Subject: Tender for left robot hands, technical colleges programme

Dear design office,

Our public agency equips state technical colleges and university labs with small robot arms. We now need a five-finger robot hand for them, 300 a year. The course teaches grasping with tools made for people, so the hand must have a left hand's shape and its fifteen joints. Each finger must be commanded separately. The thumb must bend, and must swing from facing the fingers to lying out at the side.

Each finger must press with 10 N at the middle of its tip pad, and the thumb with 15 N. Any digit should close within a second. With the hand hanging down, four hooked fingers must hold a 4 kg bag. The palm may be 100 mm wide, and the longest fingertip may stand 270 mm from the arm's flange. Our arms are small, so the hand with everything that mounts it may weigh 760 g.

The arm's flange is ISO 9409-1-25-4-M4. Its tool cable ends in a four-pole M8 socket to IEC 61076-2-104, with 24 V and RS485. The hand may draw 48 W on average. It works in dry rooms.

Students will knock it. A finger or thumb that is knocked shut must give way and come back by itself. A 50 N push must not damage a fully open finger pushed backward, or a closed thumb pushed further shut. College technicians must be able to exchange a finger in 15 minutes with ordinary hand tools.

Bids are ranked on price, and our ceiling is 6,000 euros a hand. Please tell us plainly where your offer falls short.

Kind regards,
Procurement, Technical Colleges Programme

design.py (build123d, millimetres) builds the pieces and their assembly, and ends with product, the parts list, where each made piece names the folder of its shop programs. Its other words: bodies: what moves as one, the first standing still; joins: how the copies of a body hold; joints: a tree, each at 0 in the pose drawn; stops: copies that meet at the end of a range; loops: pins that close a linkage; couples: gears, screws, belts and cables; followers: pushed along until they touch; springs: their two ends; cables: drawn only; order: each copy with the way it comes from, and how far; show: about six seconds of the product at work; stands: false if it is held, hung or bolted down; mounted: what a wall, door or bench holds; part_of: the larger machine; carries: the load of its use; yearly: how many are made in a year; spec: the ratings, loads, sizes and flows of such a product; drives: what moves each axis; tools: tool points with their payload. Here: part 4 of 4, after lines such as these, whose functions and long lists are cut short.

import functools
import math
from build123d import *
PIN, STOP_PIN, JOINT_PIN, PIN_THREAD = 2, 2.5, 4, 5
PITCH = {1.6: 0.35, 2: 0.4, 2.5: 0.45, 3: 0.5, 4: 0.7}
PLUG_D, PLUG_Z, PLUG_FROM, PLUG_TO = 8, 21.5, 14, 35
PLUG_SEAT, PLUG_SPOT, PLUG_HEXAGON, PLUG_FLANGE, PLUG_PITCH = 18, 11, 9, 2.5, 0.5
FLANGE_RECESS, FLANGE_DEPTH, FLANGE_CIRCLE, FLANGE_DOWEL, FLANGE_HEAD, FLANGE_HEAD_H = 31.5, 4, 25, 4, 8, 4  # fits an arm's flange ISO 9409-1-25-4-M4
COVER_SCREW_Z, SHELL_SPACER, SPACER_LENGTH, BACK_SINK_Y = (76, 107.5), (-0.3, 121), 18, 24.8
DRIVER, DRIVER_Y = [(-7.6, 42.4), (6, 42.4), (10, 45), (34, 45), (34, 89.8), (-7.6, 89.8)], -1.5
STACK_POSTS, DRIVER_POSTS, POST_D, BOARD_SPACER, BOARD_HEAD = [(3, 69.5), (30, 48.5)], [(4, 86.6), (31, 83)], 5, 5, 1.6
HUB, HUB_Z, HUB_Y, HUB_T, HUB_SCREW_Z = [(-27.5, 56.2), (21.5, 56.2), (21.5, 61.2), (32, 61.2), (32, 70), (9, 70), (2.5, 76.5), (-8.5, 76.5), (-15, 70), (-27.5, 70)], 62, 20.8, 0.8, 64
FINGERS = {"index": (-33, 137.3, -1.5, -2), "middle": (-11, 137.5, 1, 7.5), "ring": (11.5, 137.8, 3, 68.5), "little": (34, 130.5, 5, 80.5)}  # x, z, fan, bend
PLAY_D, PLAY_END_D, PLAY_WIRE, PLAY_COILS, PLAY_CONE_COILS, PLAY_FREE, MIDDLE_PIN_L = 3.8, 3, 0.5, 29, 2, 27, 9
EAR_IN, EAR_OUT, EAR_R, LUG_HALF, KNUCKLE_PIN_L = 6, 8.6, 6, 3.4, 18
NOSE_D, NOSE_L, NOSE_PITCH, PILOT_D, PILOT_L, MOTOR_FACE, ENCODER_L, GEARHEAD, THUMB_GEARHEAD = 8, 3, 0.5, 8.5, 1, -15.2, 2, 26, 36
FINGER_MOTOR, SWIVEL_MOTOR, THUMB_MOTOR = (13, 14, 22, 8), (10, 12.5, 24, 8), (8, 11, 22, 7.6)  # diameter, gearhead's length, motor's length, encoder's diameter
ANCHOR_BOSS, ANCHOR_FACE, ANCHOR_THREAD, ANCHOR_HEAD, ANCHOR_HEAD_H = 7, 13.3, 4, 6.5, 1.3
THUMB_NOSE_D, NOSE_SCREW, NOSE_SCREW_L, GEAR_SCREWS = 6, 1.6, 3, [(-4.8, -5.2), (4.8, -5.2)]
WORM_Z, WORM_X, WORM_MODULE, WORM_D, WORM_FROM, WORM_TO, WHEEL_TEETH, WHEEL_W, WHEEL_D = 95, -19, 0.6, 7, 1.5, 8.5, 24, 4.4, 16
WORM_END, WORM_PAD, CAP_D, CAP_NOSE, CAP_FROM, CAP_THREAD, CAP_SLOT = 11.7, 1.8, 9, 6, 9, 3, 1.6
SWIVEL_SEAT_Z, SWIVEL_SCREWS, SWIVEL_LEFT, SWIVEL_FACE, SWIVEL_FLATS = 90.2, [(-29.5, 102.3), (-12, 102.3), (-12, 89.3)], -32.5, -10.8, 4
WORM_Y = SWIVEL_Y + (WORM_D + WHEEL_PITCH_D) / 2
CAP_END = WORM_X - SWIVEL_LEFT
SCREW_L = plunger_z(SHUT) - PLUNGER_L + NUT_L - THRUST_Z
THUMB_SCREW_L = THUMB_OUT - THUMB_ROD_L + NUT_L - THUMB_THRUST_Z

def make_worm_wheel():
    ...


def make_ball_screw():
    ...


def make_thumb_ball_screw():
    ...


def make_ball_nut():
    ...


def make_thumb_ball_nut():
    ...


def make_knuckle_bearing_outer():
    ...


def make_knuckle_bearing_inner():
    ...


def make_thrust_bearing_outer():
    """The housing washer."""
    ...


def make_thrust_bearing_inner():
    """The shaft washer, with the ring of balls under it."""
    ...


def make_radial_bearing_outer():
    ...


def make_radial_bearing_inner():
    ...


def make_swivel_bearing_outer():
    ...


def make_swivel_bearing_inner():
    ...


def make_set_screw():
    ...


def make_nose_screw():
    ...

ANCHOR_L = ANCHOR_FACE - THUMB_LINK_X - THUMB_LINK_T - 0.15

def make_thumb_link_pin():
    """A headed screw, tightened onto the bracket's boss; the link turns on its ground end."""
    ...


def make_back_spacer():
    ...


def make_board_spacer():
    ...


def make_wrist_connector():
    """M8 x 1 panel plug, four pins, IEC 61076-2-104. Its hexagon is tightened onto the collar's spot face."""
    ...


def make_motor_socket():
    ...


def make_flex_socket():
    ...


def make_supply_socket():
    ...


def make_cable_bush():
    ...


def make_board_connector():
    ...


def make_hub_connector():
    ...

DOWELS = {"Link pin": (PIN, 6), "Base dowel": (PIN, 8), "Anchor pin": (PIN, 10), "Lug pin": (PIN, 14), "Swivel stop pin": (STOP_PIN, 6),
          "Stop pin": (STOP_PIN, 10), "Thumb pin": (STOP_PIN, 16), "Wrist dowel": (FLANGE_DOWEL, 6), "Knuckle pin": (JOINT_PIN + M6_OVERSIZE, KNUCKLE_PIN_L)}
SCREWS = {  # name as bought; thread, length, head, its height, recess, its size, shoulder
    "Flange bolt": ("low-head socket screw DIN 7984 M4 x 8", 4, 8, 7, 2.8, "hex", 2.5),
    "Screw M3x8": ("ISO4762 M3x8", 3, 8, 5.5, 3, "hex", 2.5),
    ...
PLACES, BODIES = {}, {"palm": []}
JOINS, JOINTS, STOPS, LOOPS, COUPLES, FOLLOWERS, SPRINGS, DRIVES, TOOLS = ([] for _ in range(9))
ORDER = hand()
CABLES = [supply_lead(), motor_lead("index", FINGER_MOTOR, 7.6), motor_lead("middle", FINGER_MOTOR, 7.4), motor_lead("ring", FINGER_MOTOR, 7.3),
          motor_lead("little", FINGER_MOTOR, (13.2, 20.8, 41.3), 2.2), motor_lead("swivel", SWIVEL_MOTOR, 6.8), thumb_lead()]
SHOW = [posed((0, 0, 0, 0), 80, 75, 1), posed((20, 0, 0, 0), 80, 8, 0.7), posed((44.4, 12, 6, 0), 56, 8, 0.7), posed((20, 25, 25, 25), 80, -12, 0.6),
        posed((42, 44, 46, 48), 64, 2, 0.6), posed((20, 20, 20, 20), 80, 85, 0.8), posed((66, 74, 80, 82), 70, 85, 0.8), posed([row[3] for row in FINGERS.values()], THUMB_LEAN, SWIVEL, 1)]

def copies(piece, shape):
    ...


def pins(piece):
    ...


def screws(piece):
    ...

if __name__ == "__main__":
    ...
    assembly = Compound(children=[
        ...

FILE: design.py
        *copies("Worm wheel", make_worm_wheel()),  # Worm wheel
        *copies("Ball screw", make_ball_screw()),  # Ball screw
        *copies("Ball nut", make_ball_nut()),  # Ball nut
        *copies("Thumb ball screw", make_thumb_ball_screw()),  # Thumb ball screw
        *copies("Thumb ball nut", make_thumb_ball_nut()),  # Thumb ball nut
        *copies("Knuckle bearing outer", make_knuckle_bearing_outer()),  # Knuckle bearing outer
        *copies("Knuckle bearing inner", make_knuckle_bearing_inner()),  # Knuckle bearing inner

        *copies("Thrust bearing outer", make_thrust_bearing_outer()),  # Thrust bearing outer
        *copies("Thrust bearing inner", make_thrust_bearing_inner()),  # Thrust bearing inner
        *copies("Radial bearing outer", make_radial_bearing_outer()),  # Radial bearing outer
        *copies("Radial bearing inner", make_radial_bearing_inner()),  # Radial bearing inner
        *copies("Swivel bearing outer", make_swivel_bearing_outer()),  # Swivel bearing outer
        *copies("Swivel bearing inner", make_swivel_bearing_inner()),  # Swivel bearing inner
        *copies("Back spacer", make_back_spacer()),  # Back spacer
        *copies("Board spacer", make_board_spacer()),  # Board spacer
        *copies("Wrist connector", make_wrist_connector()),  # Wrist connector
        *copies("Motor socket", make_motor_socket()),  # Motor socket
        *copies("Flex socket", make_flex_socket()),  # Flex socket
        *copies("Supply socket", make_supply_socket()),  # Supply socket
        *copies("Board connector", make_board_connector()),  # Board connector
        *copies("Hub connector", make_hub_connector()),  # Hub connector
        *copies("Cable bush", make_cable_bush()),  # Cable bush
        *copies("Set screw", make_set_screw()),  # Set screw
        *copies("Nose screw", make_nose_screw()),  # Nose screw
        *pins("Link pin"),  # Link pin
        *pins("Base dowel"),  # Base dowel
        *pins("Anchor pin"),  # Anchor pin
        *pins("Lug pin"),  # Lug pin
        *copies("Thumb link pin", make_thumb_link_pin()),  # Thumb link pin
        *pins("Swivel stop pin"),  # Swivel stop pin
        *pins("Stop pin"),  # Stop pin
        *pins("Thumb pin"),  # Thumb pin
        *pins("Wrist dowel"),  # Wrist dowel
        *pins("Knuckle pin"),  # Knuckle pin
        *screws("Flange bolt"),  # Flange bolt
        *screws("Screw M3x8"),  # Screw M3x8
        *screws("Screw M2_5x8"),  # Screw M2_5x8
        *screws("Screw M2x8"),  # Screw M2x8
        *screws("Screw M1_6x8"),  # Screw M1_6x8
        *screws("Board screw"),  # Board screw
        *screws("Shell screw"),  # Shell screw
        *screws("Collar screw"),  # Collar screw
        *screws("Sunk screw"),  # Sunk screw
        *screws("Pivot screw"),  # Pivot screw
        *screws("Thumb joint screw"),  # Thumb joint screw
        *screws("Thumb pivot screw"),  # Thumb pivot screw
        *screws("Thumb pin screw"),  # Thumb pin screw
    ])

BLACK, OXIDE, DARK, SOFT, BRIGHT = "black anodised", "black oxide", "#323234 plastic", "#2e2e30 rubber", "stainless steel"
MADE = {  # material, finish, pieces
    ("aluminium 6061-T6", "aluminium"): ["Adapter", "Wrist plug", "Collar", "Back shell", "Back cover"],
    ("aluminium 7075-T6", BLACK): ["Frame", "Finger base", "Proximal", "Middle", "Fingertip", "Bracket", "Thumb segment", "Thumb tip", "Actuator housing",
                                   "Gear cover", "Swivel housing", "Bearing block"],
    ("PC-ABS", DARK): ["Palm shell", "Proximal cover", "Thumb cover"],
    ("rubber NBR", SOFT): ["Palm pad", "Middle pad", "Tip pad", "Thumb pad"],
    ("stainless steel 420", OXIDE): ["Crank", "Rod plate", "First link", "Thumb link"],  # sheet that is bought tempered
    ("stainless steel 420", BRIGHT): ["End link", "Middle pin"],
    ("stainless steel 303", BRIGHT): ["Coupling", "Cross shaft", "Swivel shaft", "Swivel pivot", "Spring pin", "Spring post"],
    ("stainless steel 303", OXIDE): ["Thumb rod"],
    ("phosphor bronze", "bronze"): ["Plunger", "Worm cap"],
    ("phosphor bronze", OXIDE): ["Crank bush", "Flanged bush", "Plain bush", "Thumb bush"],
    ("brass C360", "brass"): ["Screw gear", "Motor gear"],
    ("spring steel", "steel"): ["Release spring", "Thumb spring"],
    ("FR4", "green plastic"): ["Driver board", "Power board", "Hub board"]}


def thread(d, z0, z1, male=True, pitch=None):
    return {"male": male, "d": d, "pitch": pitch or PITCH[d], "from": [0, 0, z0], "to": [0, 0, z1]}


def unit(name, grams, finish="steel", *threads, material="steel"):
    return {"bought": name, "material": material, "finish": finish, "grams": grams, **({"threads": list(threads)} if threads else {})}


TIMED, FLATTED = "threaded nose timed to its lead", "plain nose with a flat, flexprint lead"  # the thread in each seat starts at a set angle too
MOTOR_13, MOTOR_10, MOTOR_8 = (f"brushless coreless motor {d} x {length}, 12 V {watts} W, {torque} mN m, with {ratio}:1 planetary gearhead and SPI encoder for angle and temperature, {nose}"
                               for (d, _, length, _), watts, torque, ratio, nose in
                               ((FINGER_MOTOR, 5, 2.2, GEARHEAD, TIMED), (SWIVEL_MOTOR, 3.5, 2, GEARHEAD, TIMED), (THUMB_MOTOR, 3, 1.2, THUMB_GEARHEAD, FLATTED)))
FINGER_SCREW, THUMB_SCREW = (f"ball screw 4 x 1, {length:.1f} of thread, 790 N static, with stop collar, and a nut whose flange is cut to a lug" for length in (SCREW_L, THUMB_SCREW_L))
WORM_SET = f"worm reducer set, module {WORM_MODULE}, {WHEEL_TEETH}:1: hardened and ground worm, throated bronze wheel; journals and bore to drawing"
# The knuckle pin takes up to 0.016 of the bearing's radial play, and the bonded seat takes none
KNUCKLE_BALLS = "flanged ball bearing F684 open, full complement, radial play MC6 (0.020 to 0.028), 4 x 9 x 2.5, 385 N static"
NOSE_THREAD = thread(NOSE_D, PILOT_L, NOSE_L - 0.05, pitch=NOSE_PITCH)
PLAY_SPRING = (f"extension spring {PLAY_WIRE} x {PLAY_D}, music wire, {PLAY_COILS} coils, {PLAY_CONE_COILS} at each end coned to hooks of {PLAY_END_D}, one long hook, "
               f"{PLAY_FREE} free between its pins, 1.8 N initial tension, 0.64 N/mm")  # one spring for all fingers, 3.7 to 9.8 N
BOUGHT = {
    "Gearmotor": unit(MOTOR_13, 25, "steel", NOSE_THREAD), "Gearmotor shaft": unit(MOTOR_13, 0.25),
    "Swivel gearmotor": unit(MOTOR_10, 16, "steel", NOSE_THREAD), "Swivel gearmotor shaft": unit(MOTOR_10, 0.11),
    "Thumb gearmotor": unit(MOTOR_8, 9.5), "Thumb gearmotor shaft": unit(MOTOR_8, 0.14),
    "Worm": unit(WORM_SET, 2.8), "Worm wheel": unit(WORM_SET, 5.6, "bronze", material="phosphor bronze"),
    "Ball screw": unit(FINGER_SCREW, 2.7), "Ball nut": unit(FINGER_SCREW, 3.9),
    "Thumb ball screw": unit(THUMB_SCREW, 2.8), "Thumb ball nut": unit(THUMB_SCREW, 3.7),
    "Knuckle bearing outer": unit(KNUCKLE_BALLS, 0.4, "blackened steel"), "Knuckle bearing inner": unit(KNUCKLE_BALLS, 0.35),
    "Thrust bearing outer": unit("thrust ball bearing F3-8M, 3 x 8 x 3.5", 0.3), "Thrust bearing inner": unit("thrust ball bearing F3-8M, 3 x 8 x 3.5", 0.55),
    "Radial bearing outer": unit("ball bearing 683 open, 3 x 7 x 2", 0.2), "Radial bearing inner": unit("ball bearing 683 open, 3 x 7 x 2", 0.12),
    "Swivel bearing outer": unit("flanged ball bearing F685 open, 5 x 11 x 3", 0.8), "Swivel bearing inner": unit("flanged ball bearing F685 open, 5 x 11 x 3", 0.5),
    **{f"Play spring {f}": unit(PLAY_SPRING, 0.48, "blackened steel", material="spring steel") for f in FINGERS},
    "Back spacer": unit("hexagon spacer M2 x 18, male-female", 1.8, "brass", thread(2, 0, -3), thread(2, SPACER_LENGTH, SPACER_LENGTH - 4, False), material="brass C360"),
    "Board spacer": unit("hexagon spacer M2 x 5, male-female", 0.6, "brass", thread(2, 0, -5), thread(2, BOARD_SPACER, BOARD_SPACER - 4, False), material="brass C360"),
    "Wrist connector": unit("M8 panel plug, 4 pins, 30 V 4 A, with M8 x 0.5 fixing thread", 4.5, "chrome", thread(PLUG_D, 0, PLUG_SEAT - PLUG_FROM, pitch=PLUG_PITCH), material="brass C360"),
    "Motor socket": {"bought": "Hirose DF52 side-entry socket and plug, 8 ways, 0.8 pitch, 2 A on AWG 30", "material": "PA6", "finish": "white plastic", "grams": 0.12},
    "Flex socket": {"bought": "Hirose FH12 flip-lock socket for a flexprint, 12 ways, 0.5 pitch, 0.5 A a way", "material": "PA6", "finish": "white plastic", "grams": 0.17},
    "Supply socket": {"bought": "Molex Pico-Lock socket and plug, 4 ways, 2 pitch, 4.5 A on AWG 24", "material": "PA6", "finish": "black plastic", "grams": 0.4},
    "Board connector": {"bought": "mezzanine connector pair, 2 x 8 ways, 1.27 pitch, 1 A a way", "material": "PA6", "finish": "black plastic", "grams": 0.3},
    "Hub connector": {"bought": f"stacking header and socket, 2 x 10 ways, 1.27 pitch, 1 A a way, {HUB_Y - DRIVER_Y:.1f} high", "material": "PA6", "finish": "black plastic", "grams": 1},
    "Cable bush": {"bought": "nylon cable bush 2.9 x 3.6 x 3", "material": "PA6", "finish": "black plastic", "grams": 0.02},
    "Set screw": {"bought": "ISO4026 M2x2"},
    "Nose screw": {"bought": f"ISO4026 M{NOSE_SCREW}x{NOSE_SCREW_L}"},
    "Thumb link pin": unit(f"low-head socket screw M{ANCHOR_THREAD} x {ANCHOR_L:.0f} with a ground end {STOP_PIN} h6, 12.9, black", 0.8, "blackened steel", thread(ANCHOR_THREAD, 0, -ANCHOR_L)),
    **{name: unit(f"hardened dowel pin {d} h6 x {length}", round(0.0061 * d * d * length, 2), material="bearing steel 100Cr6") for name, (d, length) in DOWELS.items()},
    **{name: {"bought": row[0], "finish": BRIGHT} if row[0][:3] in ("ISO", "TAP") else
       unit(row[0], 0.4, "blackened steel" if "black" in row[0] else "chrome", thread(row[1], -sum(row[7:]), -row[2])) for name, row in SCREWS.items()}}
BOUGHT["Flange bolt"] |= {"grams": 1.2, "hosted": True}
BOUGHT["Knuckle pin"] |= {"bought": f"hardened dowel pin {JOINT_PIN} m6 x {KNUCKLE_PIN_L}"}

CAP_THREADS = {"Worm cap": [thread(CAP_D, CAP_END - CAP_THREAD, CAP_END, pitch=NOSE_PITCH)],
               "Swivel housing": [thread(CAP_D, 0, 0, False, NOSE_PITCH) | {"from": [SWIVEL_LEFT, WORM_Y, WORM_Z], "to": [SWIVEL_LEFT + CAP_THREAD + 1, WORM_Y, WORM_Z]}]}
PIECES = {name: {"folder": name.lower().replace(" ", "_"), "material": material, "finish": finish} | ({"threads": CAP_THREADS[name]} if name in CAP_THREADS else {})
          for (material, finish), names in MADE.items() for name in names}

product = {
    "name": "Five-finger ball-screw robot hand",
    "yearly": 300,
    "pieces": PIECES | BOUGHT,
    "bodies": BODIES, "joins": JOINS, "joints": JOINTS, "stops": STOPS, "loops": LOOPS, "couples": COUPLES, "followers": FOLLOWERS, "springs": SPRINGS,
    "drives": DRIVES, "tools": TOOLS, "cables": CABLES, "order": ORDER, "show": SHOW,
    "carries": [{"on": ["Middle pad-3", "Middle pad-4"], "newtons": 20, "way": [0, 0, 1]}],
    "stands": False, "mounted": ["Adapter-1"], "part_of": "robot arm",
    "spec": {"grams": 760, "volts": 24, "watts": 48, "mates": [["Adapter-1", f"PCD {FLANGE_CIRCLE}"]],
             "loads": [{"on": "Tip pad-1", "newtons": 10, "way": [0, 1, 0]}, {"on": "Thumb pad-1", "newtons": 15, "way": [-1, 0, 0]}]},
}
